**Background**

A small maker of wooden gifts wants a hinged wooden keepsake box for rings, coins and small desk things. It stands on a dressing table or desk, is opened several times a day, and is often given as a present. Buyers pick it up by its sides, sometimes with the lid open.

The maker is a small woodworking shop with saws, sanders, a router, a drill press, a laser cutter and a spray booth. Local firms supply timber, sheet stock, small hardware and turned parts.

**Goals**

- Room inside for jewellery: at least 75 x 75 mm, and 22 mm deep with the lid shut.
- One fingertip opens the lid, with no other hand on the box.
- The lid stays open and stays shut without being held, and cannot come off or be mislaid.
- The lid is ornamental. The contents can be glimpsed through it, and the pattern can be changed for later ranges without new tooling.

**Constraints**

- Volume: 300 a year.
- The shut box must fit the maker's gift carton, 120 x 120 x 40 mm inside.
- Empty mass: 70 g at most, for light post.
- Contents: up to 0.5 kg, with the box lifted by its walls.
- A hand laid on the open lid while the box stands on a table: 50 N.
- A push on the lid's free edge while the box is held up open: 20 N.
- A finger pushing sideways on anything that stands above the rim: 30 N.
- Dry rooms, with dusting only.

# The design

**What the brief asks of so light a box**

The carton and the mass limit set the scale. Between the 75 mm minimum inside and the 120 mm carton I choose 88 mm square inside and walls 26.5 mm high.

The contents are an easy load. The hard ones fall on the lid, which is a lever about 100 mm long on a very small hinge. A 50 N hand on the open lid and a 20 N push on the hanging lid decide the hinge and the way the lid stops.

**One thin sheet for everything**

All six panels are 3 mm five-ply birch plywood. Three-ply is cheaper and a little lighter, but too weak across its face grain for the lid. The panels' volume is 86.3 cm³, which at 0.68 to 0.75 g/cm³ gives 59 to 65 g. The same panels in 4 mm sheet would weigh 78 to 86 g, over the 70 g limit.

Solid timber of 3 mm would be as light, but the design has narrow pieces running in several directions: wall ends, hinge rings and the webs of the lid. Some would always have the grain running across them and would split. Plywood's crossed veneers prevent that.

**Where an open lid should rest**

A stop at the hinge could hold the lid just past upright. If it sat 12 mm from the axis, 50 N at the lid's edge, 99 mm out, would put 50 x 99 / 12 = 410 N on it and leave about 180 N on each side of the hinge. That is too much for a small hinge in 3 mm walls.

So the lid goes right over and its free edge lies on the table, after 197.7 degrees of travel. The table takes the hand's load at one end and the hinge takes the rest at the other. The price is about 90 mm of clear table behind the box.

**A hinge cut from the panels**

Bought hinges need screws. A 2 mm screw in the edge of a 3 mm sheet leaves 0.5 mm of wood on each side, and in the face it has only 3 mm of depth. A metal pin in the lid's edge has the same trouble.

Instead the lid carries its own pivots: two rectangular tabs, 3.6 mm wide and one sheet thick, that turn in 5 mm holes in the side walls. The tab's diagonal is 4.69 mm, which leaves 0.31 mm of play. Each hole sits in a closed ring, an ear 9 mm across with 2 mm of wood round the hole, so the tab is held in every radial direction.

The axis stands 1.75 mm above the rim. A tab resting in the bottom of its hole lies about 0.23 mm below the middle, and half a sheet is 1.5 mm, so the shut lid lies level on the walls.

The axis is also 3 mm behind the back wall. The wall's top corner is then 3.47 mm from the axis, and the tab's corners can never reach beyond the hole's 2.5 mm radius. The lid's rear edge therefore clears the wall by at least 0.97 mm through the whole swing.

**Getting the lid round the ears**

The lid is 96 mm wide over the box, but only 87.4 mm wide for the first 26 mm from the axis, where it passes between the ears. That leaves 0.6 mm of side play, against tabs that reach 3 mm into the ears, so no tab can leave its hole.

The lid overhangs the side walls by 1 mm. Side play and skew move its front edge 0.3 + 0.4 x 99 / 91 = 0.74 mm each way, so its wide part always covers the walls. At the front it overhangs by 2 mm for a fingertip.

If the box is lifted open, the lid drops another 63 degrees until its shoulders meet the rear ends of the side walls, on a 25.7 mm arm. This is the weak stop I wanted to avoid, but here it only has to bear 20 N. To clear the ears, a neck of 12 mm would do, but it would leave the stop an 11.2 mm arm and overload the pivots. The longer neck leaves 21.5 mm of each side wall's rim bare in front of the ear.

**Corners that stand up by themselves**

Finger joints would give flush corners and save 7 mm of width, but they need clamping square while the glue dries. The carton has room to spare, so the walls cross in half laps and run on past each other. The notches hold the walls upright.

Each notch is 3.2 mm wide and 13.55 mm deep, just over half the wall. The two notch ends stay 0.6 mm apart, so every wall seats on the base and not on its neighbour. Two tabs under each wall enter slots in the base and end flush with its underside. The base stands out 3.5 mm past the walls at the front and sides, and 5.5 mm at the rear, under the ears.

**The ornament**

The pattern is cut right through: a round rosette of pointed leaves and dots, 76 mm across. No web is under 2 mm wide, and every web ties back to the border. Solid strips 10 mm wide remain at both sides and carry load from the hinge to the free edge.

**Cutting 300 sets a year**

Every panel is a flat outline, so the laser cuts them all. A new lid pattern is a new cutting file. A router would round the leaf tips and the notch corners to its cutter's radius, and 300 sets do not justify a die.

The laser asks for through cuts only, with holes cut before outlines. All fits depend on the sheet, so each lot is measured first. Slots and notches are 0.2 mm wider than the sheet, and glue fills the gap. Face grain runs along the lid's pivots and upright in the end walls, whose ends beyond the notches are only 3.4 mm wide. Faces are sanded and left bare. Only plywood and white wood glue are bought.

**Putting it together**

1. Glue the front and back walls into the base, notches upward.
2. Slip a side wall over each of the lid's pivots, with no glue there.
3. Glue the laps and slots, and lower the side walls and lid together until the tabs are home.
4. Swing the lid to check it, then leave the box under a weight.

The lid is then captive. It also cannot be replaced if it breaks.

**Check against the brief**

- Inside: met, 88 x 88 x 26.5 mm against 75 x 75 x 22 mm.
- Carton: met. The shut box is 101 x 105 mm, and 35.8 mm high over the ears, for a carton of 120 x 120 x 40 mm.
- Mass: met with a true 3 mm sheet, 59 to 65 g against 70 g. A thick or dense lot could use up the difference, so each is weighed before cutting and must stay under 2.4 kg/m².
- Fingertip opening: met. The lid weighs about 0.17 N and half of that, 0.09 N, lifts its edge. The rest of the box weighs about 0.4 N and stays put.
- Opened several times a day: not shown. Each pivot bears at most about 0.09 N of the lid's weight, but its wear has to be tried on a sample.
- Stays open and shut, cannot come off: met in daily use, by its weight and the closed rings. Under the 20 N push it depends on the pivots, which are not yet strong enough (below).
- Contents glimpsed, pattern changeable: met. The openings also let dust in.
- 300 a year: met in process, with no tooling. Not costed.
- Dry rooms, dusting only: met, with bare faces and white glue that must stay dry.
- Contents of 0.5 kg: met. The wall tabs have about 940 mm² of glued face, so 5 N gives 0.005 MPa, where white glue bears well over 1 MPa. The base sees 5 x 88 / 4 / 132 = 0.8 MPa in bending.
- 50 N on the open lid: to be tested. At mid-span the moment is 50 x 99 / 4 = 1,240 N·mm, across the face grain. Even if all 53 mm of wood there share it evenly, they see 1,240 / 79.5 = 16 MPa, and three-ply birch bears only about 11 MPa that way. So the sheet is five-ply, which bears nearer 30 MPa but costs more. The two solid side strips alone would still see 41 MPa, so the webs must help. At 30 MPa the strips carry 900 N·mm, and the other 340 N·mm puts 340 / 49.5 = 7 MPa on the 33 mm of webs. Only a sample can show that the webs take their share.
- 20 N on the hanging lid: missed by the sum for shear between the plies, still to be tested, and the weakest point. With the lid's shoulders 12 mm from the axis, the stop would take 20 x 99 / 11.2 = 177 N and leave about 78 N on each pivot. Plain beam shear would be 1.5 x 78 / 10.8 = 10.8 MPa, above the 9.5 MPa I would allow. That sum is severe for so short a stub, but I could not claim a pass on it. So the shoulders sit 26 mm from the axis. On a 25.7 mm arm the stop takes 20 x 99 / 25.7 = 77 N, and even if a push at one corner throws the pivots' whole 57 N on one of them, its shear is 1.5 x 57 / 10.8 = 7.9 MPa. With all the side play at one end, the lever to the middle of the ear is 2.1 mm. The pull comes at a slant, about 55 N across the lid's thickness and 18 N along its face, so that pivot's corner sees 2.1 x (55 / 5.4 + 18 / 6.5) = 27 MPa in bending, against roughly 50 MPa for five-ply along its face grain. But my 9.5 MPa is for shear through the whole panel. Between its plies, where most of this pull acts, birch ply bears only about 3 MPa. By that measure the pivots must be about 10 mm wide, not 3.6 mm, with holes and ears to suit, and the axis further back so that the lid's rear edge still clears the wall. The rings round the holes take the same 57 N and have to be worked out too. Then only a sample can show a pass.
- 30 N sideways on an ear: to be tested. Pushed at its tip, 6.25 mm above the rim, the ear has 5.3 mm of wood beside the hole at rim height, which sees 30 x 6.25 / 8 = 23 MPa, against about 30 MPa for five-ply across its face grain. An ear enlarged for wider pivots stands higher, so its sum must be worked out again.

**Still open**

The pivots, their holes and the ears must first be enlarged. After that, two tests on five-ply samples hold up the box's release:

- The 20 N push at one corner of the hanging lid.
- The 50 N hand on the open lid.

The 30 N sideways push on an ear is also still to be tested, in the five-ply sheet.

design.py (build123d, millimetres) builds the pieces and their assembly, and ends with product, the parts list, where each made piece names the folder of its shop programs.

FILE: design.py
"""Keepsake box of six laser-cut plywood panels, with a fretwork lid that turns in two ears."""
from math import asin, atan, degrees, hypot, sqrt

from build123d import *


SHEET = 3  # five-ply birch; set to the measured thickness of each lot
FIT = 0.2  # across slots and notches, filled with glue
END_PLAY = 0.6  # along the slots, and between the notches' ends, so that every wall seats on the base

# Frame
INSIDE = 88
WALL_H = 26.5
LEDGE = 3.5  # the base and the wall ends stand out past the walls
REAR_LEDGE = 5.5  # wider, under the ears
BASE_R = 4
WALL_R = 5
END_TAB, END_TAB_PITCH = 20, 46  # the back wall's are like the front's
SIDE_TAB, SIDE_TAB_PITCH = 19, 41  # tabs end flush with the underside

# Hinge
EAR_D = 9
EAR_HOLE = 5
AXIS_RISE = 1.75  # above the rim, so that the shut lid lies level with its pivots at the bottom of their holes
AXIS_BACK = 3  # behind the back wall
PIVOT = 3.6  # wide and one sheet thick: 0.3 of play over its corners
SIDE_PLAY = 0.6  # of the lid between the ears

# Lid
NECK = 26  # from the axis to the shoulders of the wide part, which meet the side walls just above the base when it hangs
OVERHANG = 1  # past each side wall
LIP = 2  # past the front wall when shut, where a fingertip lifts it

# Fretwork: a round rosette, centred over the box
SECTORS = 12
SECTOR = 360 / SECTORS
EYE_D = 3
LEAF_RINGS = [  # count, first angle, inner radius, outer radius, width
    (SECTORS, 0, 7, 16, 3),
    (SECTORS, SECTOR / 2, 14, 25, 4),
    (SECTORS, 0, 19, 27, 3.5),
    (2 * SECTORS, SECTOR / 4, 27, 36, 4.5),
]
DOT_CIRCLE, DOT_D = 73, 3

NOTCH = (WALL_H + END_PLAY) / 2
WALL_PITCH = INSIDE + SHEET
OUTSIDE = INSIDE + 2 * SHEET
WIDTH = OUTSIDE + 2 * LEDGE
FRONT_Y = -OUTSIDE / 2 - LEDGE
REAR_Y = OUTSIDE / 2 + REAR_LEDGE
DEPTH = REAR_Y - FRONT_Y
EAR_R = EAR_D / 2
AXIS_Y = OUTSIDE / 2 + AXIS_BACK
AXIS_H = WALL_H + AXIS_RISE
AXIS_Z = SHEET + AXIS_H
LID_REACH = AXIS_Y + OUTSIDE / 2 + LIP
# A side wall's rear end leans back from the base's edge and runs into the ear on a tangent.
REAR_END = sqrt(hypot(REAR_Y - AXIS_Y, AXIS_H) ** 2 - EAR_R ** 2)
RAKE = degrees(atan(EAR_R / REAR_END) - atan((REAR_Y - AXIS_Y) / AXIS_H))


def lid_slope(reach, drop):
    """The lid's angle below level when its lower face, so far out, lies so far under the axis."""
    return degrees(asin(drop / hypot(reach, SHEET / 2)) - atan(SHEET / 2 / reach))


LID_OPEN = 180 + lid_slope(LID_REACH, AXIS_Z)  # on the table
LID_TRAVEL = LID_OPEN + lid_slope(LID_REACH - LIP, AXIS_RISE)  # from there to the rim
# Off the table it drops further, until its shoulders meet the rear ends of the side walls.
LID_DROP = 270 + RAKE + lid_slope(NECK, -EAR_R) - LID_OPEN


def make_base():
    """Origin under the middle of the inside."""
    with BuildPart() as base:
        with BuildSketch():
            with Locations((0, FRONT_Y)):
                RectangleRounded(WIDTH, DEPTH, BASE_R, align=(Align.CENTER, Align.MIN))
            with GridLocations(END_TAB_PITCH, WALL_PITCH, 2, 2):
                Rectangle(END_TAB + END_PLAY, SHEET + FIT, mode=Mode.SUBTRACT)
            with GridLocations(WALL_PITCH, SIDE_TAB_PITCH, 2, 2):
                Rectangle(SHEET + FIT, SIDE_TAB + END_PLAY, mode=Mode.SUBTRACT)
        extrude(amount=SHEET)
    return base.part


def make_end_wall():
    """Front and back, notched from above. Lies flat, origin in the middle of the edge that stands on the base."""
    with BuildPart() as wall:
        with BuildSketch() as outline:
            Rectangle(WIDTH, WALL_H, align=(Align.CENTER, Align.MIN))
            fillet(outline.vertices().group_by(Axis.Y)[-1], WALL_R)
            with GridLocations(END_TAB_PITCH, 0, 2, 1):
                Rectangle(END_TAB, SHEET, align=(Align.CENTER, Align.MAX))
            with Locations((-WALL_PITCH / 2, WALL_H), (WALL_PITCH / 2, WALL_H)):
                Rectangle(SHEET + FIT, NOTCH, align=(Align.CENTER, Align.MAX), mode=Mode.SUBTRACT)
        extrude(amount=SHEET / 2, both=True)
    return wall.part


def make_side_wall():
    """Left and right, notched from below. Lies flat, with the ear toward +x."""
    with BuildPart() as wall:
        with BuildSketch() as outline:
            with BuildLine():
                edge = Polyline((AXIS_Y - EAR_R, AXIS_H), (AXIS_Y - EAR_R, WALL_H), (FRONT_Y, WALL_H), (FRONT_Y, 0), (REAR_Y, 0))
                rear = PolarLine(edge @ 1, REAR_END, 90 - RAKE)
                TangentArc(rear @ 1, edge @ 0, tangent=rear % 1)  # the ear
            make_face()
            fillet(outline.vertices().group_by(Axis.X)[0].sort_by(Axis.Y)[-1], WALL_R)
            with Locations((AXIS_Y, AXIS_H)):
                Circle(EAR_HOLE / 2, mode=Mode.SUBTRACT)
            with GridLocations(SIDE_TAB_PITCH, 0, 2, 1):
                Rectangle(SIDE_TAB, SHEET, align=(Align.CENTER, Align.MAX))
            with GridLocations(WALL_PITCH, 0, 2, 1):
                Rectangle(SHEET + FIT, NOTCH, align=(Align.CENTER, Align.MIN), mode=Mode.SUBTRACT)
        extrude(amount=SHEET / 2, both=True)
    return wall.part


def leaf(inner, outer, width):
    """A pointed opening of two arcs, along +x between two radii."""
    with BuildSketch() as opening:
        with BuildLine():
            for side in (-1, 1):
                ThreePointArc((inner, 0), ((inner + outer) / 2, side * width / 2), (outer, 0))
        make_face()
    return opening.sketch


def make_lid():
    """Lies as if shut, origin in the middle of the hinge's axis."""
    leaves = [(count, angle, leaf(*sizes)) for count, angle, *sizes in LEAF_RINGS]
    with BuildPart() as lid:
        with BuildSketch():
            with Locations((0, -NECK)):
                Rectangle(OUTSIDE + 2 * OVERHANG, LID_REACH - NECK, align=(Align.CENTER, Align.MAX))
            Rectangle(INSIDE - SIDE_PLAY, NECK, align=(Align.CENTER, Align.MAX))
            Rectangle(OUTSIDE, PIVOT)  # the rear strip, whose ends are the pivots
            with Locations((0, -AXIS_Y)):
                Circle(EYE_D / 2, mode=Mode.SUBTRACT)
                for count, angle, opening in leaves:
                    with PolarLocations(0, count, angle):
                        add(opening, mode=Mode.SUBTRACT)
                with PolarLocations(DOT_CIRCLE / 2, SECTORS):
                    Circle(DOT_D / 2, mode=Mode.SUBTRACT)
        extrude(amount=SHEET / 2, both=True)
    return lid.part


if __name__ == "__main__":
    base, end_wall, side_wall, lid = make_base(), make_end_wall(), make_side_wall(), make_lid()
    assembly = Compound(children=[
        Location((0, 0, 0)) * base,  # Base-1
        Location((0, -WALL_PITCH / 2, SHEET), (90, 0, 0)) * end_wall,  # End wall-1
        Location((0, WALL_PITCH / 2, SHEET), (90, 0, 0)) * end_wall,  # End wall-2
        Location((-WALL_PITCH / 2, 0, SHEET), (90, 90, 0)) * side_wall,  # Side wall-1
        Location((WALL_PITCH / 2, 0, SHEET), (90, 90, 0)) * side_wall,  # Side wall-2
        Location((0, AXIS_Y, AXIS_Z), (-LID_OPEN, 0, 0)) * lid,  # Lid-1
    ])

    ends, sides = ["End wall-1", "End wall-2"], ["Side wall-1", "Side wall-2"]
    product = {
        "name": "Hinged plywood keepsake box",
        "yearly": 300,
        "pieces": {
            "Base": {"folder": "base", "material": "plywood", "finish": "plywood"},
            "End wall": {"folder": "end_wall", "material": "plywood", "finish": "plywood"},
            "Side wall": {"folder": "side_wall", "material": "plywood", "finish": "plywood"},
            "Lid": {"folder": "lid", "material": "plywood", "finish": "plywood"},
        },
        "bodies": {"box": ["Base-1", *ends, *sides], "lid": ["Lid-1"]},
        "joins": [
            *[[wall, "Base-1", "glue"] for wall in ends + sides],
            *[[side, end, "glue"] for side in sides for end in ends],
        ],
        "joints": [{"name": "lid", "type": "hinge", "on": "box", "moves": "lid", "at": [0, AXIS_Y, AXIS_Z],
                    "axis": [1, 0, 0], "range": [-LID_DROP, LID_TRAVEL], "lifted": True, "holds_by": "hand"}],
        "stops": [
            {"joint": "lid", "at": LID_TRAVEL, "between": ["Lid-1", "End wall-1"]},  # shut, it lies on all four walls
            {"joint": "lid", "at": -LID_DROP, "between": ["Lid-1", "Side wall-1"]},  # and on the other side wall
        ],
        "order": [
            {"put": ["Base-1"]},
            {"put": ends, "from": [0, 0, 1], "travel": 10},
            {"group": "top", "steps": [
                {"put": ["Lid-1"]},
                {"put": ["Side wall-1"], "from": [-1, 0, 0], "travel": 10},
                {"put": ["Side wall-2"], "from": [1, 0, 0], "travel": 10},
            ]},
            {"put": ["@top"], "from": [0, 0, 1], "travel": 35},
        ],
        "show": [
            {"move": {"lid": LID_TRAVEL}, "seconds": 2.5},
            {"move": {"lid": LID_TRAVEL}, "seconds": 1},
            {"move": {"lid": 0}, "seconds": 2.5},
        ],
        "carries": [{"on": ["Base-1"], "newtons": 5}],
        "spec": {"size": [102, None, None], "grams": 62, "loads": [
            {"on": "Lid-1", "newtons": 50, "way": [0, 0, -1]},  # a hand laid on the open lid
            {"joint": "lid", "newtons": 20},  # a push on its free edge, against its stops
            {"on": "Side wall-1", "newtons": 30, "way": [1, 0, 0], "at": [-OUTSIDE / 2, AXIS_Y, AXIS_Z + EAR_HOLE / 2]},  # a finger on an ear
        ]},
    }
